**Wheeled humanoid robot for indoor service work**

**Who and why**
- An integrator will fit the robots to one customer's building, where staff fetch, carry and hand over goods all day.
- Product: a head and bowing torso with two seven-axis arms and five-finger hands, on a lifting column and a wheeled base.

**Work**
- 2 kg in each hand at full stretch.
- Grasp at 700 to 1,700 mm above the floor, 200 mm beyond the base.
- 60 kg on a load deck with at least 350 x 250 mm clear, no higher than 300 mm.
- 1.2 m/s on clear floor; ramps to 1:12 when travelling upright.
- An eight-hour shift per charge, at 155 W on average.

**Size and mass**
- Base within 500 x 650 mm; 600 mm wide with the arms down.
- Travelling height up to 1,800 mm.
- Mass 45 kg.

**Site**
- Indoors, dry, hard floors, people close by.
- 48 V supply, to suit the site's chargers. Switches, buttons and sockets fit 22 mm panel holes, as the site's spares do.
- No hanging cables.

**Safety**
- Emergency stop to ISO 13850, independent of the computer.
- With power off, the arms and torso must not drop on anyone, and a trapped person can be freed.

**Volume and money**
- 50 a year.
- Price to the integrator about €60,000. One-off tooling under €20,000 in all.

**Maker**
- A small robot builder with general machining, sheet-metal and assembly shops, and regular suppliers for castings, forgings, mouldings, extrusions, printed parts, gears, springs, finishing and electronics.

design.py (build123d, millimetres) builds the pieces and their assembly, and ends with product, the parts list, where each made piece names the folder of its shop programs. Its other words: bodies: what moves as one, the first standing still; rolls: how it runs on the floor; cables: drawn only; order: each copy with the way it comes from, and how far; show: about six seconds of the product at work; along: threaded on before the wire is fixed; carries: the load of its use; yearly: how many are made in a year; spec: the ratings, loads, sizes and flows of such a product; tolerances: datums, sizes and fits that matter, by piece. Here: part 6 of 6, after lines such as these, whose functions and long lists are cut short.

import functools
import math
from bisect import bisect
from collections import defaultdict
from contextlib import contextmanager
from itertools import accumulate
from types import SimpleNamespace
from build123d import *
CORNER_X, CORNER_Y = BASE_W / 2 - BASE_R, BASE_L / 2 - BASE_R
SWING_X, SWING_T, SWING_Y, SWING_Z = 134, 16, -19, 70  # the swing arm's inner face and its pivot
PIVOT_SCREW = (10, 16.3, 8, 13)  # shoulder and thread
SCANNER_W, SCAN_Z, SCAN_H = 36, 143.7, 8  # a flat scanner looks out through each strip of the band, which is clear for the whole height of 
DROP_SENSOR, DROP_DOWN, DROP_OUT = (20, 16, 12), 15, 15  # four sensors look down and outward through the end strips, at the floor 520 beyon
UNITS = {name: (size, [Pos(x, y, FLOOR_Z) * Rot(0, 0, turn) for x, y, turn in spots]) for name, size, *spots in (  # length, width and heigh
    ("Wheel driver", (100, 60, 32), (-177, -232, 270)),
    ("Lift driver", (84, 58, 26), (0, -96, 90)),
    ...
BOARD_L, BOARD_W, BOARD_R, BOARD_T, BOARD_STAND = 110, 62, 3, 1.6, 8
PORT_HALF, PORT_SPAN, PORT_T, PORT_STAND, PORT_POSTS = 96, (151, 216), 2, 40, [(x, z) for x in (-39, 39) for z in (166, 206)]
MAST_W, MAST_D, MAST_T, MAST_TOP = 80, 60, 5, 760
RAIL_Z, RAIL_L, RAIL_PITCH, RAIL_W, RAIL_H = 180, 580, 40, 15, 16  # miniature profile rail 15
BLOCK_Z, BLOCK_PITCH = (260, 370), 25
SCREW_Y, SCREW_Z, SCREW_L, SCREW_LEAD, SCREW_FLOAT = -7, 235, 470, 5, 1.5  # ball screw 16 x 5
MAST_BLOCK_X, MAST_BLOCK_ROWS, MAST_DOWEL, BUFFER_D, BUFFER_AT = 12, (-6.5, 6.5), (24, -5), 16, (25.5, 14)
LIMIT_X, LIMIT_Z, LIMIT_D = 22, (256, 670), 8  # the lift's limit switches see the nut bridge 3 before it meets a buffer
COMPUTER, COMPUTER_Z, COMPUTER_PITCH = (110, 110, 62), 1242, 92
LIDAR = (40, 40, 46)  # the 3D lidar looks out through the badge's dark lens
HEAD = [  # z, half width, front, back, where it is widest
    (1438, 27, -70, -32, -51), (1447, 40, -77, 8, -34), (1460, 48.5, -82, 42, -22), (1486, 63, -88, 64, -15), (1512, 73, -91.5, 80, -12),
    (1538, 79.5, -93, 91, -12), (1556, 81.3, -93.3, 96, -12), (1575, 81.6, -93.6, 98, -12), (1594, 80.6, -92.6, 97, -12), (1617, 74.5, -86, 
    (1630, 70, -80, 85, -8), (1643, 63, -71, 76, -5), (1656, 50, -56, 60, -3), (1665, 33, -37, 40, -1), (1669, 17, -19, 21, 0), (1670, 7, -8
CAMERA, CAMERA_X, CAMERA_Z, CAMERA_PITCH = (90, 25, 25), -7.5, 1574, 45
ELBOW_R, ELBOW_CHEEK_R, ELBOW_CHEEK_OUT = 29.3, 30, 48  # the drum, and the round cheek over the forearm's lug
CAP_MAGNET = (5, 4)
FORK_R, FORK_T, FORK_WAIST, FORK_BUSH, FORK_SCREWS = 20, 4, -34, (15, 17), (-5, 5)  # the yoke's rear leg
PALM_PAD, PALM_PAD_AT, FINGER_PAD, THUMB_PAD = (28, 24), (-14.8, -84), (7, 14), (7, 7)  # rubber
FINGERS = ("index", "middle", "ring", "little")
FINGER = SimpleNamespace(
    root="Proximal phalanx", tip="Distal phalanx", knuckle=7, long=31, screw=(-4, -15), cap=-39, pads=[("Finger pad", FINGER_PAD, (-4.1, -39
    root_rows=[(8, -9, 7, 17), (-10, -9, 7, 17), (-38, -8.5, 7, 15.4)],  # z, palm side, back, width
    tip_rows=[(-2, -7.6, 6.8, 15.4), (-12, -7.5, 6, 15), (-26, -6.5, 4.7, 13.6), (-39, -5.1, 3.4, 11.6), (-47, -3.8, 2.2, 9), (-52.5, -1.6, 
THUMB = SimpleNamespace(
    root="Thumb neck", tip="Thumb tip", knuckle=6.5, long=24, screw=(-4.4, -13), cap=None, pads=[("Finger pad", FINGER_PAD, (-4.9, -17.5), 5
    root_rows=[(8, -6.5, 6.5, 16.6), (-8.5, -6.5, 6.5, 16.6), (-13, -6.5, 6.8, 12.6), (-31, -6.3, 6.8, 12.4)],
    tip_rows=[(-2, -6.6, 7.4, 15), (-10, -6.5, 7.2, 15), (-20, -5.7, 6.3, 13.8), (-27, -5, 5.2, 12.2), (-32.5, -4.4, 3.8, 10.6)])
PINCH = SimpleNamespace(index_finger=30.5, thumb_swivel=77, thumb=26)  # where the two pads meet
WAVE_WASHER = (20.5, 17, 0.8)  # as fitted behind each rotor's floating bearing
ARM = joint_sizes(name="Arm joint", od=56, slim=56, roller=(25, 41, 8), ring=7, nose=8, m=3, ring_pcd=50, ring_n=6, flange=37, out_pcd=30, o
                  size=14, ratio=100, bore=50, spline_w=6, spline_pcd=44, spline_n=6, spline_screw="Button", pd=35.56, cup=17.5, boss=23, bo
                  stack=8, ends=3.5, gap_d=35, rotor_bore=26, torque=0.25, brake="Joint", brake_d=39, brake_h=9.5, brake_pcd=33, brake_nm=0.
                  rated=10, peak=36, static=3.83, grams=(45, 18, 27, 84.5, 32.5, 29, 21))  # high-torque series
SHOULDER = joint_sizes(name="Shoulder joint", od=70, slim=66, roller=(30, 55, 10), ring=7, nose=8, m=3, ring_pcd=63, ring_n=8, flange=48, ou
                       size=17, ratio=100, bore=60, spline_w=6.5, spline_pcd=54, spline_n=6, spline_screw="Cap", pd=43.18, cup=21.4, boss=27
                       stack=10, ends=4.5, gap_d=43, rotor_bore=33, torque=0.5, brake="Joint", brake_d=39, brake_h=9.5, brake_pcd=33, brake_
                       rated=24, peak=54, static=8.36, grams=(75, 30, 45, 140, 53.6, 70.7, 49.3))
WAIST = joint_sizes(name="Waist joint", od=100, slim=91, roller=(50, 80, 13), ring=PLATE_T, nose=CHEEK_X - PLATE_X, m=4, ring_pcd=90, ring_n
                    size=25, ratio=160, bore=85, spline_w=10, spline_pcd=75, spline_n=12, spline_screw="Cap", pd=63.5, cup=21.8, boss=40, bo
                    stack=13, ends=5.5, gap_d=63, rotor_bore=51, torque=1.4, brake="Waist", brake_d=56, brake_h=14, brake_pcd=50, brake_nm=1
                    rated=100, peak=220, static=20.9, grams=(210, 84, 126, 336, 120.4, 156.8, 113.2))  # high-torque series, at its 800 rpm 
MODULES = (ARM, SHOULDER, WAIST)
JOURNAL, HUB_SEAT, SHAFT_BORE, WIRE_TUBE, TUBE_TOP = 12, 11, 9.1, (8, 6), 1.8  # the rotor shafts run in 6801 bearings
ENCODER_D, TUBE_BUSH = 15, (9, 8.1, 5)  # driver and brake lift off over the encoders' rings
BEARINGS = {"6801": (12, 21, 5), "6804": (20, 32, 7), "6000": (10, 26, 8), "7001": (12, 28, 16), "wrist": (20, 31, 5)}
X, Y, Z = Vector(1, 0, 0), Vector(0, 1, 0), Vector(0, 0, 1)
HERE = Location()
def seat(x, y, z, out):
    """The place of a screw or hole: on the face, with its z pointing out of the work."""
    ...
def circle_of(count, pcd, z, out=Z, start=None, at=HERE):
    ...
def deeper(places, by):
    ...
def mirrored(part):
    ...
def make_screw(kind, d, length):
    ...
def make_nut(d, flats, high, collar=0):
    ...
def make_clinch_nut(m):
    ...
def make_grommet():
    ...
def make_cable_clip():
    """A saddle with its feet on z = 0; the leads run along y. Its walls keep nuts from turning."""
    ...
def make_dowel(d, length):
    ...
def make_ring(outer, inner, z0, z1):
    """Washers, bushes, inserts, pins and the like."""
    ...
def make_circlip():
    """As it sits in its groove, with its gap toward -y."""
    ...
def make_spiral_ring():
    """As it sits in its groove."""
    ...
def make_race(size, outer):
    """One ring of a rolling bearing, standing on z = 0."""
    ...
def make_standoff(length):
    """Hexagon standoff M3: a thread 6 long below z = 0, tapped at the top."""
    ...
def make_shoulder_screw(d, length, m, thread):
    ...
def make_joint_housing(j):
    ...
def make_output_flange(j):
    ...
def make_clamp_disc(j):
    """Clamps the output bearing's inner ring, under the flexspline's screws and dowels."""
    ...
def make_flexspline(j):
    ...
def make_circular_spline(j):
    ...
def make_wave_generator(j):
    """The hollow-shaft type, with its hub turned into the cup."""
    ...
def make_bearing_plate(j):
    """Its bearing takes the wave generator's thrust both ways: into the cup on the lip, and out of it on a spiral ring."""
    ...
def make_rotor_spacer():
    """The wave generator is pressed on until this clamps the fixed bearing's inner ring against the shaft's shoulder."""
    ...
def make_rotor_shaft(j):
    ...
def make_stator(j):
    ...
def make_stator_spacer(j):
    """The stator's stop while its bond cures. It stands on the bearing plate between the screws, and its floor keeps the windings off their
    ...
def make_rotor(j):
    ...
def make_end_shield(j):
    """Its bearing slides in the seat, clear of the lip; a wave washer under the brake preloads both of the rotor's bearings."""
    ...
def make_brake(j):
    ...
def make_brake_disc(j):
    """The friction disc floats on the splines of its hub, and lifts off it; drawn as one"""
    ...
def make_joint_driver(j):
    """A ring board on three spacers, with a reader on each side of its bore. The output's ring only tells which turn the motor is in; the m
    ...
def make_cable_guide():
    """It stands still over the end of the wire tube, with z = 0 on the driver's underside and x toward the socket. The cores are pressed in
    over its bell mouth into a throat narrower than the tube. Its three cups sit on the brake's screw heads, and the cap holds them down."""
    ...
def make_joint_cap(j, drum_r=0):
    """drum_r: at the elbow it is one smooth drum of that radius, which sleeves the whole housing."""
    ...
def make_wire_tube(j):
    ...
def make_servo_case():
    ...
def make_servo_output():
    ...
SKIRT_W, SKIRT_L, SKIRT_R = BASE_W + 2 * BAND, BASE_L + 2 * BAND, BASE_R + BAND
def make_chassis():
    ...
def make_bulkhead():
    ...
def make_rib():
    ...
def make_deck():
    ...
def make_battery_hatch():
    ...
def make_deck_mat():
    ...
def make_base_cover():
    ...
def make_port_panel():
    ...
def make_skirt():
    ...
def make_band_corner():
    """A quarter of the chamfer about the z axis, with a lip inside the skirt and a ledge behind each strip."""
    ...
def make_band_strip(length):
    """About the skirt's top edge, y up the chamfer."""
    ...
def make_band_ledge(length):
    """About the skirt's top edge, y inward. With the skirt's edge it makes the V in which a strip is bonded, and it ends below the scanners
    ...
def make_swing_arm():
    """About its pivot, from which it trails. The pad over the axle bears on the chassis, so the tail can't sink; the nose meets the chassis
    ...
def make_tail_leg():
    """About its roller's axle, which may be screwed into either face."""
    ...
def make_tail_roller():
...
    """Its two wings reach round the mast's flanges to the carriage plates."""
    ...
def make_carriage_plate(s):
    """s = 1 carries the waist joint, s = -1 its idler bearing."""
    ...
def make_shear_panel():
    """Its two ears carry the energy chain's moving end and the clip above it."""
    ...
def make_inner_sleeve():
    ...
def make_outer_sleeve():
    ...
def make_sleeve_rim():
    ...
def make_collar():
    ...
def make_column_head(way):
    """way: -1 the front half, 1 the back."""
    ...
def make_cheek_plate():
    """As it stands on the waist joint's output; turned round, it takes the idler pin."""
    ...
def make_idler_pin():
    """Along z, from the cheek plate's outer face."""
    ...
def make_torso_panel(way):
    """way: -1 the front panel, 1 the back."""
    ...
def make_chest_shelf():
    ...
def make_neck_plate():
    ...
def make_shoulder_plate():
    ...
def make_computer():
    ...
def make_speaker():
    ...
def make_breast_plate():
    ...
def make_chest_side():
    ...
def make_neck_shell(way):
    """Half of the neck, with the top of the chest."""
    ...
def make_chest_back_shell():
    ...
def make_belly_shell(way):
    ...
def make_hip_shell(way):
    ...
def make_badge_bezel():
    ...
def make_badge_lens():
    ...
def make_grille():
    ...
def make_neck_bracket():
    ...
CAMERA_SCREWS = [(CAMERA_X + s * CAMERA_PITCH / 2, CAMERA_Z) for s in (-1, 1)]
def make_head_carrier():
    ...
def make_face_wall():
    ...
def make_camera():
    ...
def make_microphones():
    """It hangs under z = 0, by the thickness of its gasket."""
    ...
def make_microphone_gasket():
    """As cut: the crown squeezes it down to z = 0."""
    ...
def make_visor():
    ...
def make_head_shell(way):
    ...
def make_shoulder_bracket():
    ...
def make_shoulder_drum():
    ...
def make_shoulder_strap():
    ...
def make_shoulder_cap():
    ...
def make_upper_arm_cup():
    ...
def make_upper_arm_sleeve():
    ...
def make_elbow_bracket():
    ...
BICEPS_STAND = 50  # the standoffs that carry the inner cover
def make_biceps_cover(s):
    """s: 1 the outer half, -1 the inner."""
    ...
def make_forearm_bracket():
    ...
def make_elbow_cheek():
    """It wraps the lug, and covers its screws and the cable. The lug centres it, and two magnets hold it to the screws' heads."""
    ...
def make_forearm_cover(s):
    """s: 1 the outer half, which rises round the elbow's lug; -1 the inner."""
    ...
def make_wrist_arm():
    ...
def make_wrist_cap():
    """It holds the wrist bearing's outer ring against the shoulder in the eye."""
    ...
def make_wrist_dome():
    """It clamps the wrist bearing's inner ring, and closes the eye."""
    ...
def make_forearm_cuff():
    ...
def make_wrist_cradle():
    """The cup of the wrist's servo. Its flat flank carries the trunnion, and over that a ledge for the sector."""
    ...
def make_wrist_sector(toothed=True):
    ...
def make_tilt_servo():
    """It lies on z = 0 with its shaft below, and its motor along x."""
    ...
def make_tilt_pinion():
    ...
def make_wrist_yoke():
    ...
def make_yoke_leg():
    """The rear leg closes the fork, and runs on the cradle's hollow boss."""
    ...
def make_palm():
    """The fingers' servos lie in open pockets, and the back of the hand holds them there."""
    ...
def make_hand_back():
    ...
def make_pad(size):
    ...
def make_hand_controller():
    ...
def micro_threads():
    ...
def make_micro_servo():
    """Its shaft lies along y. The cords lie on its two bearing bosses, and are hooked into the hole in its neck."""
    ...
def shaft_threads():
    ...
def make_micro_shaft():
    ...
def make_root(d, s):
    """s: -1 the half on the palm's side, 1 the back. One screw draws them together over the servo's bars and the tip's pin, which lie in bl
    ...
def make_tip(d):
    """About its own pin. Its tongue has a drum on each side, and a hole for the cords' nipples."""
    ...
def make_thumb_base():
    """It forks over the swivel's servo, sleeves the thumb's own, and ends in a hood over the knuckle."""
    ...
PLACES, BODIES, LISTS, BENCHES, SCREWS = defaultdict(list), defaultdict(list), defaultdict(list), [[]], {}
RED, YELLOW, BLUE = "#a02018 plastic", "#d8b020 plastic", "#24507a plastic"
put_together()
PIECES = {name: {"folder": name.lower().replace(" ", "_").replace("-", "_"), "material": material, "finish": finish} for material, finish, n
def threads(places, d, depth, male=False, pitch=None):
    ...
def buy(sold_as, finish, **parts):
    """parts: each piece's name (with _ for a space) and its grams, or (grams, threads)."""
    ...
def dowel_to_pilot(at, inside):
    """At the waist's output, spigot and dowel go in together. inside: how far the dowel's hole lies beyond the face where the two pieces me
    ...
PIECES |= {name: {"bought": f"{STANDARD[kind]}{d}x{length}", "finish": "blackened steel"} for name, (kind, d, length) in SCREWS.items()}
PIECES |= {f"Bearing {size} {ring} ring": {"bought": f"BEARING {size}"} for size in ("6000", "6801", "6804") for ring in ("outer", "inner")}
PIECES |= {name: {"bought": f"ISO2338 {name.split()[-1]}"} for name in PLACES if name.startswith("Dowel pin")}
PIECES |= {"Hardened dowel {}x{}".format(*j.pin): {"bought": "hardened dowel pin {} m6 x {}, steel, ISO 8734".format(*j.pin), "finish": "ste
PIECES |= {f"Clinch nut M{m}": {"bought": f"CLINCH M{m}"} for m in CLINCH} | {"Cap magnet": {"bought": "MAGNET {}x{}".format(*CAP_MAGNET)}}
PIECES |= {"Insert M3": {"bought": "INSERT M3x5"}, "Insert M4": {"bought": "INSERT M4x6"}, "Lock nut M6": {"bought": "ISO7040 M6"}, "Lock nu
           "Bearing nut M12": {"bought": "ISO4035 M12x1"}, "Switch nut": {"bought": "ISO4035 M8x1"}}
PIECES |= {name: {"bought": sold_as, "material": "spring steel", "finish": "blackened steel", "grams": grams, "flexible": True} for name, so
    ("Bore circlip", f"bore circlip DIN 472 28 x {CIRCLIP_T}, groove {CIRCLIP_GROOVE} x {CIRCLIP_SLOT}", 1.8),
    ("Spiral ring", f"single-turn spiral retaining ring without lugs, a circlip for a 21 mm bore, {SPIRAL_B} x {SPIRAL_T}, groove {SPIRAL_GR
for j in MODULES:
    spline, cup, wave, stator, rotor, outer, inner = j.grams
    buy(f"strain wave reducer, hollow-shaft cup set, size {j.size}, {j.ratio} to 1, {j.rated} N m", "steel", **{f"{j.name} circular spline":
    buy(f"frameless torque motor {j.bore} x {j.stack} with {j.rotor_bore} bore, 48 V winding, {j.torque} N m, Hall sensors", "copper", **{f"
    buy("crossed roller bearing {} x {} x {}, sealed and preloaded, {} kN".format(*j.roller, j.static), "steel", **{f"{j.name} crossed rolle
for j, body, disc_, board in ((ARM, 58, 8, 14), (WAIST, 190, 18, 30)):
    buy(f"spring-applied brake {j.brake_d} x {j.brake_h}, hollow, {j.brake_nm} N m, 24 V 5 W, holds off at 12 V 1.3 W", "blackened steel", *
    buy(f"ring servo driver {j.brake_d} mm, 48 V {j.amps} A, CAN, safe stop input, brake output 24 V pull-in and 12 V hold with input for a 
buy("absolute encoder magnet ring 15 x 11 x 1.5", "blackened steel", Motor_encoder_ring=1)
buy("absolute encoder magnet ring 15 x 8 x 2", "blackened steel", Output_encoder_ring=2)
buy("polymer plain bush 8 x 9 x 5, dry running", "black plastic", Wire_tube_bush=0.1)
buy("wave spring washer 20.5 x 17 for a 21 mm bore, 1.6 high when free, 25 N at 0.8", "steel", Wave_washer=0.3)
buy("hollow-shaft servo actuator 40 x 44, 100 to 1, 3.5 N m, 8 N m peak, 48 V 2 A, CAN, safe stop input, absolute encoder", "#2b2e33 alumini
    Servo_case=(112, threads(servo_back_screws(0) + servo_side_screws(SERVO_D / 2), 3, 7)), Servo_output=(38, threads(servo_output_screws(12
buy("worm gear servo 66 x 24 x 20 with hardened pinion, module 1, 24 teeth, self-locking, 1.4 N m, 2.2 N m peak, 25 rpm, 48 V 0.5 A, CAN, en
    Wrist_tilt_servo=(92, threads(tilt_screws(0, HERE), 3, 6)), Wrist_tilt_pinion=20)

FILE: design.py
buy("right-angle micro servo 51.5 x 13 x 12, planetary gearhead and self-locking face worm, two steel horns, 0.4 N m, 0.6 N m peak, 15 rpm, 8 V 0.6 A, potentiometer", "#2b2e33 aluminium",
    Finger_servo=(30, threads(micro_threads(), 2, 4.2)), Finger_servo_shaft=(1.2, threads(shaft_threads(), 2, 6)))
buy("hand controller module, 18 to 58 V in, 8 V 4 A out, six servo channels, CAN, enable input, and a second supply input that runs all servos open", "green plastic", Hand_controller=6)
buy("hub motor 6 inch with rubber tyre, 48 V 160 W, 5 N m, 15 N m peak, spring-applied brake 8 N m, Hall sensors and encoder", "black rubber",
    Hub_motor_stator=(1300, threads([Pos(0, 0, -SWING_T)], 12, 14, True, 1.75)), Hub_motor_wheel=1150)
buy("fixed castor with a double-row omni wheel 80 x 32, polyurethane rollers, ball bearings, top plate 66 x 56, 60 kg", "blackened steel", Castor_fork=170, Castor_wheel=220)
buy("polyurethane roller 40 x 16 on a nylon hub, plain bore 10, 50 kg", "black rubber", **{"Anti-tip roller": 20})
buy("AC servo motor 60 mm flange, 48 V 200 W, 0.64 N m, 1.9 N m peak, brake 1.3 N m, multi-turn absolute encoder", "#2b2e33 aluminium",
    Lift_motor=1160, Lift_motor_shaft=36)
buy("clamping disc coupling 25 x 30, bores 11 and 10, 3 N m", "aluminium", Coupling=(26, threads(deeper(coupling_screws(), 3.5), 3, 6)))
buy(f"ball screw and nut 16 x {SCREW_LEAD}, thread {SCREW_L} long, 13.5 kN", "steel", Ball_screw=(720, threads([Pos(0, 0, -16)], 12, 10, True, 1)), Ball_nut=190)
buy("slim crossed roller bearing 20 x 31 x 5, preloaded, 1.49 kN", "steel", Wrist_bearing_outer_ring=8.5, Wrist_bearing_inner_ring=6.5)
buy("angular contact ball bearing 7001, matched pair, 12 x 28 x 16", "steel", Bearing_pair_7001_outer_ring=28, Bearing_pair_7001_inner_ring=14)
buy(f"profile rail, miniature 15, {RAIL_L} long", "steel", Profile_rail=615)
buy("profile rail carriage, miniature 15, long, 6.37 kN", "steel", Rail_carriage=(92, threads([seat(RAIL_H, a * BLOCK_PITCH / 2, b * BLOCK_PITCH / 2, X) for a in (-1, 1) for b in (-1, 1)], 3, 5)))
for name, high, grams in (("Lower buffer", BUFFERS[0], 6), ("Upper buffer", BUFFERS[1], 11)):
    buy(f"polyurethane rubber buffer {BUFFER_D} x {high}, 95 Shore A, stud M4 x 8", "black rubber", **{name: (grams, threads([HERE], 4, 8, True))})
buy("inductive limit switch M8 x 1, short body, flush, senses aluminium at 3 mm, normally closed, 12 V", "stainless steel", Limit_switch=(5, threads([Pos(0, 0, 13)], LIMIT_D, 13 + MAST_T, True, 1)))
buy("energy chain 37 x 12.5, bend radius 38, 420 long, with two end links", "black plastic", Chain_end=(55, threads(chain_screws(0), 3, 3.5)))
buy("lithium-ion battery pack 48 V 30 Ah, 1404 Wh, with protection board, thermistor and 40 A fuse", BLUE, Battery=6200)
buy("two-channel servo driver 48 V, 2 x 15 A, CAN, safe stop input, two brake outputs, input for a brake release supply", "#2b2e33 aluminium", Wheel_driver=240)
buy("servo driver 48 V 15 A, CAN, safe stop input, brake output, input for a brake release supply, two limit switch inputs", "#2b2e33 aluminium", Lift_driver=160)
buy("contactor 48 V 60 A with mirror contact, coil 12 V 2 W with suppressor", "black plastic", Contactor=170)
buy("electronic inrush current limiter 48 V 40 A", "#2b2e33 aluminium", Inrush_limiter=50)
buy("emergency stop relay, 12 V, two channels with cross-fault detection and feedback loop, two instant contacts and two delayed by 1 s", YELLOW, Stop_relay=120)
buy("covered distribution terminal block, four rails, 1.5 mm2, 10 A", YELLOW, Stop_terminals=25)
buy("lithium iron phosphate backup pack 24 V 0.6 Ah with float charger for 48 V and 5 A fuse", BLUE, Backup_pack=170)
buy("fuse holder with screw terminals and 5 A blade fuse, 58 V", "black plastic", Logic_fuse=20)
buy("charge input module 58 V with 10 A fuse, ideal diode and pilot contact", "black plastic", Charge_guard=30)
buy("sensor hub with tilt sensor, 12 V 2 W, eight serial ports, four inputs, CAN, Ethernet", "#2b2e33 aluminium", Sensor_hub=90)
buy("rubber grommet for a 12 mm hole in 4 mm sheet, bore 4.8", "black rubber", Grommet=1)
buy("flat cable saddle 28 x 5, nylon, 10 wide, for two M3", "black plastic", Cable_clip=1.5)
buy("DC converter 48 V to 12 V, 120 W", "aluminium", Converter=130)
buy(f"flat time-of-flight laser scanner 360 degrees, optics {SCAN_H} high, 12 m, 12 V 1.5 W, serial", "black plastic", Scanner=45)
buy("time-of-flight distance sensor 20 x 16 x 12, infrared, 2 m, 100 Hz, 12 V 0.3 W, serial", "black plastic", Drop_sensor=6)
buy("solid-state 3D lidar 40 x 40 x 46, 100 x 70 degrees, 10 m, USB 3 W", "#2b2e33 aluminium", Lidar=90)
buy("computer module, 2048 graphics cores, 275 TOPS, 12 V 60 W, with heat sink and fan", "#2b2e33 aluminium", Computer=(700, threads(circle_of(4, COMPUTER_PITCH * 2 ** 0.5, 0, -Z), 3, 8)))
buy("USB speaker 2 x 3 W", "black plastic", Speaker=90)
buy("USB depth camera 90 x 25 x 25", "#2b2e33 aluminium", Depth_camera=(75, threads([seat(x - CAMERA_X, 0, 0, Y) for x, _ in CAMERA_SCREWS], 3, 7)))
buy("USB array of four microphones, 72 x 16 x 5", "black plastic", Microphone_array=10)

for name, sold_as, finish, grams in (("Main switch", "key main switch 22 mm, 48 V 40 A", "black plastic", 45), ("Charging socket", "charging socket 22 mm, 3 shrouded poles, 10 A", "black plastic", 30),
                                     ("Wheel release switch", "rotary selector switch 22 mm, two latched positions, 2 NO, 24 V 5 A", "black plastic", 35),
                                     ("Brake release button", "push button 22 mm with guard ring, momentary, 2 NO, 24 V 5 A", YELLOW, 30),
                                     ("Emergency stop button", "short-body emergency stop button for a 22 mm hole, 40 mm head, twist release, 2 NC", "#c0281e plastic", 60)):
    buy(sold_as, finish, **{name: (grams, threads([HERE], 22, 13, True, 1))})
buy("panel nut M22 x 1", "black plastic", Panel_nut=(2, threads([Pos(0, 0, 4)], 22, 4, pitch=1)))
buy("polymer plain bush {} x {} x {}, dry running".format(*FORK_BUSH, FORK_T), "black plastic", Yoke_bush=0.3)
buy("wrapped bush 10 x 12 x 16, PTFE-lined", "bronze", Pivot_bush=4)
buy("ground shoulder screw {} x {}, thread M{} x {}, class 12.9".format(*PIVOT_SCREW), "blackened steel", Pivot_screw=(25, threads([Pos(0, 0, -PIVOT_SCREW[1])], *PIVOT_SCREW[2:], True)))
for length, grams in ((BOARD_STAND, 1.5), (PORT_STAND, 2.8), (BICEPS_STAND, 3.5)):
    buy(f"male-female hexagon standoff M3 x {length} + 6, 5.5 across flats, aluminium", "aluminium",
        **{f"Standoff M3x{length}": (grams / (1 + (length < 10)), threads([HERE], 3, 6, True) + threads([Pos(0, 0, length)], 3, min(length - 1, 10)))})


def copies(name, piece):
    return [at * piece for at in PLACES[name]]


def both(**moves):
    """The same move of the left and the right arm."""
    return {f"{hand} {joint.replace('_', ' ')}": value for hand in ("left", "right") for joint, value in moves.items()}


def grip(curl):
    return both(**{f"{finger}_finger": curl for finger in FINGERS}, thumb_swivel=curl * 2, thumb=curl * 0.1)


if __name__ == "__main__":
    assembly = Compound(children=[
        *copies("Chassis", make_chassis()),  # Chassis
        *copies("Grommet", make_grommet()),  # Grommet
        *copies("Castor fork", make_castor_fork()),  # Castor fork
        *copies("Castor wheel", make_castor_wheel()),  # Castor wheel
        *copies("Anti-tip leg", make_tail_leg()),  # Anti-tip leg
        *copies("Anti-tip roller", make_tail_roller()),  # Anti-tip roller
        *copies("Pivot screw", make_shoulder_screw(*PIVOT_SCREW)),  # Pivot screw
        *copies("Pivot block", make_pivot_block()),  # Pivot block
        *copies("Wheel spring", make_wheel_spring()),  # Wheel spring
        *copies("Swing arm", make_swing_arm()),  # Swing arm
        *copies("Pivot bush", make_ring(12, 10.04, 0, SWING_T)),  # Pivot bush
        *copies("Hub motor stator", make_hub_stator()),  # Hub motor stator
        *copies("Hub motor wheel", make_hub_wheel()),  # Hub motor wheel
        *copies("Axle nut M12", make_nut(12, 18, 6)),  # Axle nut M12
        *copies("Lift driver", make_unit(UNITS["Lift driver"][0])),  # Lift driver
        *copies("Charge guard", make_unit(UNITS["Charge guard"][0])),  # Charge guard
        *copies("Mast", make_mast()),  # Mast
        *copies("Limit switch", make_limit_switch()),  # Limit switch
        *copies("Switch nut", make_nut(LIMIT_D, 13, 4)),  # Switch nut
        *copies("Cable clip", make_cable_clip()),  # Cable clip
        *copies("Chain bracket", make_chain_bracket()),  # Chain bracket
        *copies("Chain end", make_chain_end()),  # Chain end
        *copies("Profile rail", make_rail()),  # Profile rail
        *copies("Rail carriage", make_rail_carriage()),  # Rail carriage
        *copies("Fixed bearing block", make_fixed_bearing_block()),  # Fixed bearing block
        *copies("Bearing pair 7001 outer ring", make_race(BEARINGS["7001"], True)),  # Bearing pair 7001 outer ring
        *copies("Bearing pair 7001 inner ring", make_race(BEARINGS["7001"], False)),  # Bearing pair 7001 inner ring
        *copies("Bore circlip", make_circlip()),  # Bore circlip
        *copies("Ball screw", make_ball_screw()),  # Ball screw
        *copies("Ball nut", make_ball_nut()),  # Ball nut
        *copies("Bearing nut M12", make_nut(12, 18, 6)),  # Bearing nut M12
        *copies("Lower buffer", make_buffer(BUFFERS[0])),  # Lower buffer
        *copies("Nut bridge", make_nut_bridge()),  # Nut bridge
        *copies("Bearing 6000 outer ring", make_race(BEARINGS["6000"], True)),  # Bearing 6000 outer ring
        *copies("Bearing 6000 inner ring", make_race(BEARINGS["6000"], False)),  # Bearing 6000 inner ring
        *copies("Top bearing block", make_top_bearing_block()),  # Top bearing block
        *copies("Upper buffer", make_buffer(BUFFERS[1])),  # Upper buffer
        *copies("Motor plate", make_motor_plate()),  # Motor plate
        *copies("Lift motor", make_lift_motor()),  # Lift motor
        *copies("Lift motor shaft", make_ring(11, 0, -19.5, 30)),  # Lift motor shaft
        *copies("Coupling", make_coupling()),  # Coupling
        *copies("Left rib", make_rib()),  # Left rib
        *copies("Right rib", mirrored(make_rib())),  # Right rib
        *copies("Left carriage plate", make_carriage_plate(1)),  # Left carriage plate
        *copies("Waist joint housing", make_joint_housing(WAIST)),  # Waist joint housing
        *copies("Waist joint flange", make_output_flange(WAIST)),  # Waist joint flange
        *copies("Waist joint crossed roller outer ring", make_race(WAIST.roller, True)),  # Waist joint crossed roller outer ring
        *copies("Waist joint crossed roller inner ring", make_race(WAIST.roller, False)),  # Waist joint crossed roller inner ring
        *copies("Waist joint clamp disc", make_clamp_disc(WAIST)),  # Waist joint clamp disc
        *copies("Waist joint flexspline", make_flexspline(WAIST)),  # Waist joint flexspline
        *copies("Waist joint circular spline", make_circular_spline(WAIST)),  # Waist joint circular spline
        *copies("Waist joint shaft", make_rotor_shaft(WAIST)),  # Waist joint shaft
        *copies("Waist joint rotor", make_rotor(WAIST)),  # Waist joint rotor
        *copies("Wire tube bush", make_ring(*TUBE_BUSH[:2], 0, TUBE_BUSH[2])),  # Wire tube bush
        *copies("Waist joint bearing plate", make_bearing_plate(WAIST)),  # Waist joint bearing plate
        *copies("Bearing 6801 outer ring", make_race(BEARINGS["6801"], True)),  # Bearing 6801 outer ring
        *copies("Bearing 6801 inner ring", make_race(BEARINGS["6801"], False)),  # Bearing 6801 inner ring
        *copies("Spiral ring", make_spiral_ring()),  # Spiral ring
        *copies("Rotor spacer", make_rotor_spacer()),  # Rotor spacer
        *copies("Waist joint wave generator", make_wave_generator(WAIST)),  # Waist joint wave generator
        *copies("Waist joint stator spacer", make_stator_spacer(WAIST)),  # Waist joint stator spacer
        *copies("Waist joint stator", make_stator(WAIST)),  # Waist joint stator
        *copies("Waist joint end shield", make_end_shield(WAIST)),  # Waist joint end shield
        *copies("Wave washer", make_ring(*WAVE_WASHER[:2], 0, WAVE_WASHER[2])),  # Wave washer
        *copies("Waist brake", make_brake(WAIST)),  # Waist brake
        *copies("Waist brake disc", make_brake_disc(WAIST)),  # Waist brake disc
        *copies("Motor encoder ring", make_ring(ENCODER_D, HUB_SEAT, 0, 1.5)),  # Motor encoder ring
        *copies("Waist driver", make_joint_driver(WAIST)),  # Waist driver
        *copies("Waist joint wire tube", make_wire_tube(WAIST)),  # Waist joint wire tube
        *copies("Output encoder ring", make_ring(ENCODER_D, WIRE_TUBE[0] + 0.05, 0, 2)),  # Output encoder ring
        *copies("Waist joint cap", make_joint_cap(WAIST)),  # Waist joint cap
        *copies("Right carriage plate", make_carriage_plate(-1)),  # Right carriage plate
        *copies("Bearing 6804 outer ring", make_race(BEARINGS["6804"], True)),  # Bearing 6804 outer ring
        *copies("Bearing 6804 inner ring", make_race(BEARINGS["6804"], False)),  # Bearing 6804 inner ring
        *copies("Shear panel", make_shear_panel()),  # Shear panel
        *copies("Bulkhead", make_bulkhead()),  # Bulkhead
        *copies("Wheel driver", make_unit(UNITS["Wheel driver"][0])),  # Wheel driver
        *copies("Contactor", make_unit(UNITS["Contactor"][0])),  # Contactor
        *copies("Inrush limiter", make_unit(UNITS["Inrush limiter"][0])),  # Inrush limiter
        *copies("Stop relay", make_unit(UNITS["Stop relay"][0])),  # Stop relay
        *copies("Stop terminals", make_unit(UNITS["Stop terminals"][0])),  # Stop terminals
        *copies("Backup pack", make_unit(UNITS["Backup pack"][0])),  # Backup pack
        *copies("Converter", make_unit(UNITS["Converter"][0])),  # Converter
        *copies("Sensor hub", make_unit(UNITS["Sensor hub"][0])),  # Sensor hub
        *copies("Logic fuse", make_unit(UNITS["Logic fuse"][0])),  # Logic fuse
        *copies("Scanner", make_scanner()),  # Scanner
        *copies("Drop sensor bracket", make_drop_bracket()),  # Drop sensor bracket
        *copies("Drop sensor", make_sensor(DROP_SENSOR, 4)),  # Drop sensor
        *copies("Standoff M3x8", make_standoff(BOARD_STAND)),  # Standoff M3x8
        *copies("Distribution board", make_board()),  # Distribution board
        *copies("Skirt", make_skirt()),  # Skirt
        *copies("Band corner", make_band_corner()),  # Band corner
        *copies("End band ledge", make_band_ledge(2 * CORNER_X)),  # End band ledge
        *copies("Lidar window", make_band_strip(2 * CORNER_X)),  # Lidar window
        *copies("Side band ledge", make_band_ledge(2 * CORNER_Y)),  # Side band ledge
        *copies("Side band strip", make_band_strip(2 * CORNER_Y)),  # Side band strip
        *copies("Rear band strip", make_band_strip(2 * CORNER_X)),  # Rear band strip
        *copies("Standoff M3x40", make_standoff(PORT_STAND)),  # Standoff M3x40
        *copies("Port panel", make_port_panel()),  # Port panel
        *copies("Main switch", make_panel_part(24, 14, 32)),  # Main switch
        *copies("Panel nut", make_ring(28, 22, 0, 4)),  # Panel nut
        *copies("Wheel release switch", make_panel_part(24, 14, 28)),  # Wheel release switch
        *copies("Charging socket", make_panel_part(24, 9, 28)),  # Charging socket
        *copies("Deck", make_deck()),  # Deck
        *copies("Base cover", make_base_cover()),  # Base cover
        *copies("Battery", make_battery()),  # Battery
        *copies("Battery hatch", make_battery_hatch()),  # Battery hatch
        *copies("Inner sleeve", make_inner_sleeve()),  # Inner sleeve
        *copies("Outer sleeve", make_outer_sleeve()),  # Outer sleeve
        *copies("Sleeve rim", make_sleeve_rim()),  # Sleeve rim
        *copies("Collar half", make_collar()),  # Collar half
        *copies("Deck mat", make_deck_mat()),  # Deck mat
        *copies("Column head front", make_column_head(-1)),  # Column head front
        *copies("Column head back", make_column_head(1)),  # Column head back
        *copies("Cheek plate", make_cheek_plate()),  # Cheek plate
        *copies("Idler pin", make_idler_pin()),  # Idler pin
        *copies("Chest shelf", make_chest_shelf()),  # Chest shelf
        *copies("Front panel", make_torso_panel(-1)),  # Front panel
        *copies("Speaker", make_speaker()),  # Speaker
        *copies("Lidar", make_sensor(LIDAR, 32)),  # Lidar
        *copies("Torso board", make_board()),  # Torso board
        *copies("Shoulder plate", make_shoulder_plate()),  # Shoulder plate
        *copies("Shoulder joint housing", make_joint_housing(SHOULDER)),  # Shoulder joint housing
        *copies("Shoulder joint flange", make_output_flange(SHOULDER)),  # Shoulder joint flange
        *copies("Shoulder joint crossed roller outer ring", make_race(SHOULDER.roller, True)),  # Shoulder joint crossed roller outer ring
        *copies("Shoulder joint crossed roller inner ring", make_race(SHOULDER.roller, False)),  # Shoulder joint crossed roller inner ring
        *copies("Shoulder joint clamp disc", make_clamp_disc(SHOULDER)),  # Shoulder joint clamp disc
        *copies("Shoulder joint flexspline", make_flexspline(SHOULDER)),  # Shoulder joint flexspline
        *copies("Shoulder joint circular spline", make_circular_spline(SHOULDER)),  # Shoulder joint circular spline
        *copies("Shoulder joint shaft", make_rotor_shaft(SHOULDER)),  # Shoulder joint shaft
        *copies("Shoulder joint rotor", make_rotor(SHOULDER)),  # Shoulder joint rotor
        *copies("Shoulder joint bearing plate", make_bearing_plate(SHOULDER)),  # Shoulder joint bearing plate
        *copies("Shoulder joint wave generator", make_wave_generator(SHOULDER)),  # Shoulder joint wave generator
        *copies("Shoulder joint stator spacer", make_stator_spacer(SHOULDER)),  # Shoulder joint stator spacer
        *copies("Shoulder joint stator", make_stator(SHOULDER)),  # Shoulder joint stator
        *copies("Shoulder joint end shield", make_end_shield(SHOULDER)),  # Shoulder joint end shield
        *copies("Joint brake", make_brake(ARM)),  # Joint brake
        *copies("Joint brake disc", make_brake_disc(ARM)),  # Joint brake disc
        *copies("Joint driver", make_joint_driver(ARM)),  # Joint driver
        *copies("Shoulder joint wire tube", make_wire_tube(SHOULDER)),  # Shoulder joint wire tube
        *copies("Cable guide", make_cable_guide()),  # Cable guide
        *copies("Shoulder joint cap", make_joint_cap(SHOULDER)),  # Shoulder joint cap
        *copies("Neck plate", make_neck_plate()),  # Neck plate
        *copies("Servo case", make_servo_case()),  # Servo case
        *copies("Servo output", make_servo_output()),  # Servo output
        *copies("Neck bracket", make_neck_bracket()),  # Neck bracket
        *copies("Head carrier", make_head_carrier()),  # Head carrier
        *copies("Face wall", make_face_wall()),  # Face wall
        *copies("Depth camera", make_camera()),  # Depth camera
        *copies("Shoulder bracket", make_shoulder_bracket()),  # Shoulder bracket
        *copies("Shoulder drum", make_shoulder_drum()),  # Shoulder drum
        *copies("Shoulder strap", make_shoulder_strap()),  # Shoulder strap
        *copies("Shoulder cap", make_shoulder_cap()),  # Shoulder cap
        *copies("Upper arm cup", make_upper_arm_cup()),  # Upper arm cup
        *copies("Arm joint housing", make_joint_housing(ARM)),  # Arm joint housing
        *copies("Arm joint flange", make_output_flange(ARM)),  # Arm joint flange
        *copies("Arm joint crossed roller outer ring", make_race(ARM.roller, True)),  # Arm joint crossed roller outer ring
        *copies("Arm joint crossed roller inner ring", make_race(ARM.roller, False)),  # Arm joint crossed roller inner ring
        *copies("Arm joint clamp disc", make_clamp_disc(ARM)),  # Arm joint clamp disc
        *copies("Arm joint flexspline", make_flexspline(ARM)),  # Arm joint flexspline
        *copies("Arm joint circular spline", make_circular_spline(ARM)),  # Arm joint circular spline
        *copies("Arm joint shaft", make_rotor_shaft(ARM)),  # Arm joint shaft
        *copies("Arm joint rotor", make_rotor(ARM)),  # Arm joint rotor
        *copies("Arm joint bearing plate", make_bearing_plate(ARM)),  # Arm joint bearing plate
        *copies("Arm joint wave generator", make_wave_generator(ARM)),  # Arm joint wave generator
        *copies("Arm joint stator spacer", make_stator_spacer(ARM)),  # Arm joint stator spacer
        *copies("Arm joint stator", make_stator(ARM)),  # Arm joint stator
        *copies("Arm joint end shield", make_end_shield(ARM)),  # Arm joint end shield
        *copies("Arm joint wire tube", make_wire_tube(ARM)),  # Arm joint wire tube
        *copies("Arm joint cap", make_joint_cap(ARM)),  # Arm joint cap
        *copies("Upper arm sleeve", make_upper_arm_sleeve()),  # Upper arm sleeve
        *copies("Left elbow bracket", make_elbow_bracket()),  # Left elbow bracket
        *copies("Elbow drum", make_joint_cap(ARM, ELBOW_R)),  # Elbow drum
        *copies("Standoff M3x50", make_standoff(BICEPS_STAND)),  # Standoff M3x50
        *copies("Outer biceps cover", make_biceps_cover(1)),  # Outer biceps cover
        *copies("Inner biceps cover", make_biceps_cover(-1)),  # Inner biceps cover
        *copies("Left forearm bracket", make_forearm_bracket()),  # Left forearm bracket
        *copies("Left elbow cheek", make_elbow_cheek()),  # Left elbow cheek
        *copies("Cap magnet", make_ring(CAP_MAGNET[0], 0, 0, CAP_MAGNET[1])),  # Cap magnet
        *copies("Left outer forearm cover", make_forearm_cover(1)),  # Left outer forearm cover
        *copies("Inner forearm cover", make_forearm_cover(-1)),  # Inner forearm cover
        *copies("Left wrist arm", make_wrist_arm()),  # Left wrist arm
        *copies("Wrist bearing outer ring", make_race(BEARINGS["wrist"], True)),  # Wrist bearing outer ring
        *copies("Wrist bearing inner ring", make_race(BEARINGS["wrist"], False)),  # Wrist bearing inner ring
        *copies("Wrist bearing cap", make_wrist_cap()),  # Wrist bearing cap
        *copies("Wrist tilt servo", make_tilt_servo()),  # Wrist tilt servo
        *copies("Wrist tilt pinion", make_tilt_pinion()),  # Wrist tilt pinion
        *copies("Forearm cuff", make_forearm_cuff()),  # Forearm cuff
        *copies("Left wrist cradle", make_wrist_cradle()),  # Left wrist cradle
        *copies("Wrist sector", make_wrist_sector()),  # Wrist sector
        *copies("Wrist dome", make_wrist_dome()),  # Wrist dome
        *copies("Left palm", make_palm()),  # Left palm
        *copies("Palm pad", make_pad(PALM_PAD)),  # Palm pad
        *copies("Proximal phalanx back", make_root(FINGER, 1)),  # Proximal phalanx back
        *copies("Finger servo", make_micro_servo()),  # Finger servo
        *copies("Finger servo shaft", make_micro_shaft()),  # Finger servo shaft
        *copies("Distal phalanx", make_tip(FINGER)),  # Distal phalanx
        *copies("Finger pad", make_pad(FINGER_PAD)),  # Finger pad
        *copies("Proximal phalanx", make_root(FINGER, -1)),  # Proximal phalanx
        *copies("Left thumb base", make_thumb_base()),  # Left thumb base
        *copies("Thumb neck back", make_root(THUMB, 1)),  # Thumb neck back
        *copies("Thumb tip", make_tip(THUMB)),  # Thumb tip
        *copies("Thumb end pad", make_pad(THUMB_PAD)),  # Thumb end pad
        *copies("Thumb neck", make_root(THUMB, -1)),  # Thumb neck
        *copies("Hand controller", make_hand_controller()),  # Hand controller
        *copies("Hand back", make_hand_back()),  # Hand back
        *copies("Left wrist yoke", make_wrist_yoke()),  # Left wrist yoke
        *copies("Yoke leg", make_yoke_leg()),  # Yoke leg
        *copies("Yoke bush", make_ring(FORK_BUSH[1], FORK_BUSH[0] + 0.06, 0, FORK_T)),  # Yoke bush
        *copies("Right elbow bracket", mirrored(make_elbow_bracket())),  # Right elbow bracket
        *copies("Right forearm bracket", mirrored(make_forearm_bracket())),  # Right forearm bracket
        *copies("Right elbow cheek", mirrored(make_elbow_cheek())),  # Right elbow cheek
        *copies("Right outer forearm cover", mirrored(make_forearm_cover(1))),  # Right outer forearm cover
        *copies("Right wrist arm", mirrored(make_wrist_arm())),  # Right wrist arm
        *copies("Right wrist cradle", mirrored(make_wrist_cradle())),  # Right wrist cradle
        *copies("Right palm", mirrored(make_palm())),  # Right palm
        *copies("Right thumb base", mirrored(make_thumb_base())),  # Right thumb base
        *copies("Right wrist yoke", mirrored(make_wrist_yoke())),  # Right wrist yoke
        *copies("Belly front shell", make_belly_shell(-1)),  # Belly front shell
        *copies("Hip front shell", make_hip_shell(-1)),  # Hip front shell
        *copies("Breast plate", make_breast_plate()),  # Breast plate
        *copies("Left chest side", make_chest_side()),  # Left chest side
        *copies("Right chest side", mirrored(make_chest_side())),  # Right chest side
        *copies("Neck front shell", make_neck_shell(-1)),  # Neck front shell
        *copies("Badge bezel", make_badge_bezel()),  # Badge bezel
        *copies("Badge lens", make_badge_lens()),  # Badge lens
        *copies("Grille", make_grille()),  # Grille
        *copies("Back panel", make_torso_panel(1)),  # Back panel
        *copies("Computer", make_computer()),  # Computer
        *copies("Belly back shell", make_belly_shell(1)),  # Belly back shell
        *copies("Hip back shell", make_hip_shell(1)),  # Hip back shell
        *copies("Chest back shell", make_chest_back_shell()),  # Chest back shell
        *copies("Neck back shell", make_neck_shell(1)),  # Neck back shell
        *copies("Emergency stop button", make_panel_part(40, 26, 40)),  # Emergency stop button
        *copies("Brake release button", make_panel_part(24, 8, 28)),  # Brake release button
        *copies("Face shell", make_head_shell(-1)),  # Face shell
        *copies("Visor", make_visor()),  # Visor
        *copies("Microphone gasket", make_microphone_gasket()),  # Microphone gasket
        *copies("Microphone array", make_microphones()),  # Microphone array
        *copies("Skull shell", make_head_shell(1)),  # Skull shell
        *copies("Button screw M3x5", make_screw("Button", 3, 5)),  # Button screw M3x5
        *copies("Button screw M3x6", make_screw("Button", 3, 6)),  # Button screw M3x6
        *copies("Button screw M3x8", make_screw("Button", 3, 8)),  # Button screw M3x8
        *copies("Button screw M3x10", make_screw("Button", 3, 10)),  # Button screw M3x10
        *copies("Button screw M3x12", make_screw("Button", 3, 12)),  # Button screw M3x12
        *copies("Button screw M3x14", make_screw("Button", 3, 14)),  # Button screw M3x14
        *copies("Button screw M3x16", make_screw("Button", 3, 16)),  # Button screw M3x16
        *copies("Button screw M3x18", make_screw("Button", 3, 18)),  # Button screw M3x18
        *copies("Button screw M3x30", make_screw("Button", 3, 30)),  # Button screw M3x30
        *copies("Button screw M5x8", make_screw("Button", 5, 8)),  # Button screw M5x8
        *copies("Button screw M5x20", make_screw("Button", 5, 20)),  # Button screw M5x20
        *copies("Button screw M6x16", make_screw("Button", 6, 16)),  # Button screw M6x16
        *copies("Cap screw M2x6", make_screw("Cap", 2, 6)),  # Cap screw M2x6
        *copies("Cap screw M2x8", make_screw("Cap", 2, 8)),  # Cap screw M2x8
        *copies("Cap screw M2x10", make_screw("Cap", 2, 10)),  # Cap screw M2x10
        *copies("Cap screw M2x12", make_screw("Cap", 2, 12)),  # Cap screw M2x12
        *copies("Cap screw M2.5x8", make_screw("Cap", 2.5, 8)),  # Cap screw M2.5x8
        *copies("Cap screw M2.5x20", make_screw("Cap", 2.5, 20)),  # Cap screw M2.5x20
        *copies("Cap screw M2.5x25", make_screw("Cap", 2.5, 25)),  # Cap screw M2.5x25
        *copies("Cap screw M3x6", make_screw("Cap", 3, 6)),  # Cap screw M3x6
        *copies("Cap screw M3x8", make_screw("Cap", 3, 8)),  # Cap screw M3x8
        *copies("Cap screw M3x10", make_screw("Cap", 3, 10)),  # Cap screw M3x10
        *copies("Cap screw M3x12", make_screw("Cap", 3, 12)),  # Cap screw M3x12
        *copies("Cap screw M3x14", make_screw("Cap", 3, 14)),  # Cap screw M3x14
        *copies("Cap screw M4x10", make_screw("Cap", 4, 10)),  # Cap screw M4x10
        *copies("Cap screw M4x12", make_screw("Cap", 4, 12)),  # Cap screw M4x12
        *copies("Cap screw M4x14", make_screw("Cap", 4, 14)),  # Cap screw M4x14
        *copies("Cap screw M4x16", make_screw("Cap", 4, 16)),  # Cap screw M4x16
        *copies("Cap screw M4x20", make_screw("Cap", 4, 20)),  # Cap screw M4x20
        *copies("Cap screw M5x6", make_screw("Cap", 5, 6)),  # Cap screw M5x6
        *copies("Cap screw M5x8", make_screw("Cap", 5, 8)),  # Cap screw M5x8
        *copies("Cap screw M5x12", make_screw("Cap", 5, 12)),  # Cap screw M5x12
        *copies("Cap screw M5x14", make_screw("Cap", 5, 14)),  # Cap screw M5x14
        *copies("Cap screw M5x16", make_screw("Cap", 5, 16)),  # Cap screw M5x16
        *copies("Cap screw M6x16", make_screw("Cap", 6, 16)),  # Cap screw M6x16
        *copies("Countersunk screw M2x5", make_screw("Countersunk", 2, 5)),  # Countersunk screw M2x5
        *copies("Countersunk screw M3x8", make_screw("Countersunk", 3, 8)),  # Countersunk screw M3x8
        *copies("Countersunk screw M3x10", make_screw("Countersunk", 3, 10)),  # Countersunk screw M3x10
        *copies("Countersunk screw M3x12", make_screw("Countersunk", 3, 12)),  # Countersunk screw M3x12
        *copies("Countersunk screw M3x14", make_screw("Countersunk", 3, 14)),  # Countersunk screw M3x14
        *copies("Countersunk screw M4x12", make_screw("Countersunk", 4, 12)),  # Countersunk screw M4x12
        *copies("Countersunk screw M4x14", make_screw("Countersunk", 4, 14)),  # Countersunk screw M4x14
        *copies("Countersunk screw M4x16", make_screw("Countersunk", 4, 16)),  # Countersunk screw M4x16
        *copies("Tapping screw 2.2x9.5", make_screw("Tapping", 2.2, 9.5)),  # Tapping screw 2.2x9.5
        *copies("Tapping screw 2.2x19", make_screw("Tapping", 2.2, 19)),  # Tapping screw 2.2x19
        *copies("Tapping screw 2.9x13", make_screw("Tapping", 2.9, 13)),  # Tapping screw 2.9x13
        *copies("Clinch nut M3", make_clinch_nut(3)),  # Clinch nut M3
        *copies("Clinch nut M4", make_clinch_nut(4)),  # Clinch nut M4
        *copies("Clinch nut M5", make_clinch_nut(5)),  # Clinch nut M5
        *copies("Dowel pin 3x10", make_dowel(3, 10)),  # Dowel pin 3x10
        *copies("Dowel pin 4x10", make_dowel(4, 10)),  # Dowel pin 4x10
        *copies("Dowel pin 5x12", make_dowel(5, 12)),  # Dowel pin 5x12
        *copies("Dowel pin 5x16", make_dowel(5, 16)),  # Dowel pin 5x16
        *copies("Dowel pin 6x14", make_dowel(6, 14)),  # Dowel pin 6x14
        *copies("Hardened dowel 3x12", make_dowel(3, 12)),  # Hardened dowel 3x12
        *copies("Hardened dowel 4x16", make_dowel(4, 16)),  # Hardened dowel 4x16
        *copies("Insert M3", make_ring(4, 3, -5, 0)),  # Insert M3
        *copies("Insert M4", make_ring(5, 4, -6, 0)),  # Insert M4
        *copies("Lock nut M3", make_nut(3, 5.5, 2.4, 4)),  # Lock nut M3
        *copies("Lock nut M6", make_nut(6, 10, 5.2, 7)),  # Lock nut M6
    ])

product = {
    "name": "Wheeled humanoid robot",
    "yearly": 50,

    "pieces": PIECES,
    "bodies": dict(BODIES),
    **{key: LISTS[key] for key in ("joins", "joints", "stops", "couples", "springs", "drives", "tools")},
    "rolls": {"along": [0, -1, 0], "wheels": LISTS["wheels"]},
    # Rails: the 48 V pack (30 Ah, 40 A fuse, protection board) feeds the main switch. It is charged from the socket through the charge guard (10 A fuse, and a diode
    #   that leaves the socket's poles dead), whose pilot contact tells the sensor hub to forbid driving.
    #   Drives, 48 V: switch > two contactors in series > inrush limiter > distribution board: wheel driver (15 A fuse; one cable to each hub motor, its brake and encoder),
    #     lift driver (10 A; motor, brake, encoder and two limit switches), a spare outlet (5 A), and the trunk (15 A) > torso board: each arm (7.5 A), waist (7.5 A), neck (5 A).
    #     In each arm one bus (two cores of 0.75 mm2, CAN pair, stop and release) runs through the hollow shafts from driver to driver; each ring driver works its own motor,
    #     brake and two encoders. It goes on to the forearm and wrist servos, the wrist's tilt servo and the hand controller (8 V 4 A for six servos).
    #   Logic, 48 V 5 A: switch > logic fuse > base converter (12 V: stop relay, contactor coils, sensor hub with four scanners and four drop sensors), and through both boards
    #     and the trunk > torso converter (12 V 10 A) > computer and its fan, which feeds 3D lidar, camera, microphones and speaker by USB.
    #   Data: the computer has a CAN line to each arm, and a third to the torso board (waist, neck) and down the trunk to the distribution board (wheels, lift, sensor hub).
    #     The scans come up from the hub by Ethernet.
    #   Stop: each of the button's two contacts has its own pair in a cable that goes straight to the stop relay, which watches them for shorts and the contactors for welding.
    #     Its first instant contact breaks the stop line, which runs from the stop terminals of base and torso to the safe stop input of every driver and servo,
    #     in a yellow core of each bus: they brake to a halt by themselves, whatever the computer sends. The second tells the sensor hub.
    #     After 1 s both contactors open, and the brakes of wheels, lift, waist, shoulders and elbows close.
    #     The servos of forearms, wrists and neck then short their windings and sink slowly. The computer stays on.
    #   Release, 24 V 5 A: the backup pack floats on the logic rail, and stays live with the stop pressed, the main switch off, or the battery flat or tripped.
    #     While it is held, the left button beside the stop feeds the second yellow core of both arms: their brakes open, and the hands run open.
    #     The right button opens the brakes of waist and lift. No motor of these axes gets power: they sink slowly on shorted windings, and can be led by hand.
    #     The switch on the port panel latches the wheels' brakes open, so that one person can push the robot; its second contact has the hub forbid driving.
    #   Driving: the controller works out the centre of mass from the joints' angles and currents. While that lies 105 to 175 ahead of the drive axle
    #     (upright or carrying, at any height of the lift), it may use 0.8 m/s2 and slopes to 5 degrees. Any other pose is allowed only on less than 2 degrees,
    #     at 0.2 m/s and 0.2 m/s2. It runs at 0.8 m/s, from which it stops in 480, inside the drop sensors' lead of 580; at up to 1.5 m/s only over floor
    #     that the 3D lidar has seen; and it backs at 0.3 m/s. The hub's tilt sensor and drop sensors halt it.
    "cables": LISTS["cables"],
    "order": BENCHES[0],
    "tolerances": {"Cheek plate": dowel_to_pilot(WAIST_AT * CLOCKED, 3), "Waist joint flange": dowel_to_pilot(HERE, -3),
                   "together": [*(["Mast", name] for name in ("Fixed bearing block", "Top bearing block")), ["Shoulder strap", "Upper arm cup"],
                                *([f"{j.name} flange", f"{j.name} clamp disc"] for j in MODULES)]},
    "carries": [{"on": ["Deck mat-1"], "newtons": 600}],
    # Watts, over a shift: computer 45, sensors 14, twelve brakes held off 18, drivers and servos at rest 22, relay and contactors 6, converters' loss 8, moving 42.
    "spec": {"size": [None, SKIRT_L, HEAD[-1][0]], "grams": 45000, "volts": 48, "watts": 155, "run_hours": 8},
    "show": [
        {"move": {"roll": 400, "neck yaw": 35, "lift": 60, **both(shoulder_pitch=15, shoulder_roll=14, elbow=45)}, "seconds": 1.2},
        {"move": {"neck yaw": 0, "neck nod": 10, "waist": 25, **both(shoulder_pitch=62, shoulder_roll=20, elbow=30, arm_twist=10, wrist_bend=-20)}, "seconds": 1.3},
        {"move": {**both(shoulder_roll=11, arm_twist=0, wrist_bend=8, wrist_deviation=25), **grip(36)}, "seconds": 0.8},
        {"move": {"waist": 0, "lift": 300, "neck nod": -10, **both(shoulder_pitch=38, shoulder_roll=14, elbow=70, forearm_twist=-55, wrist_deviation=0)}, "seconds": 1.4},
        {"move": {"roll": 0, "neck yaw": -40, "lift": 120, "left shoulder roll": 50, "left arm twist": 80, "left forearm twist": 40, **grip(2),
                  **{f"right {joint.replace('_', ' ')}": angle for joint, angle in vars(PINCH).items()}}, "seconds": 1.4}]}
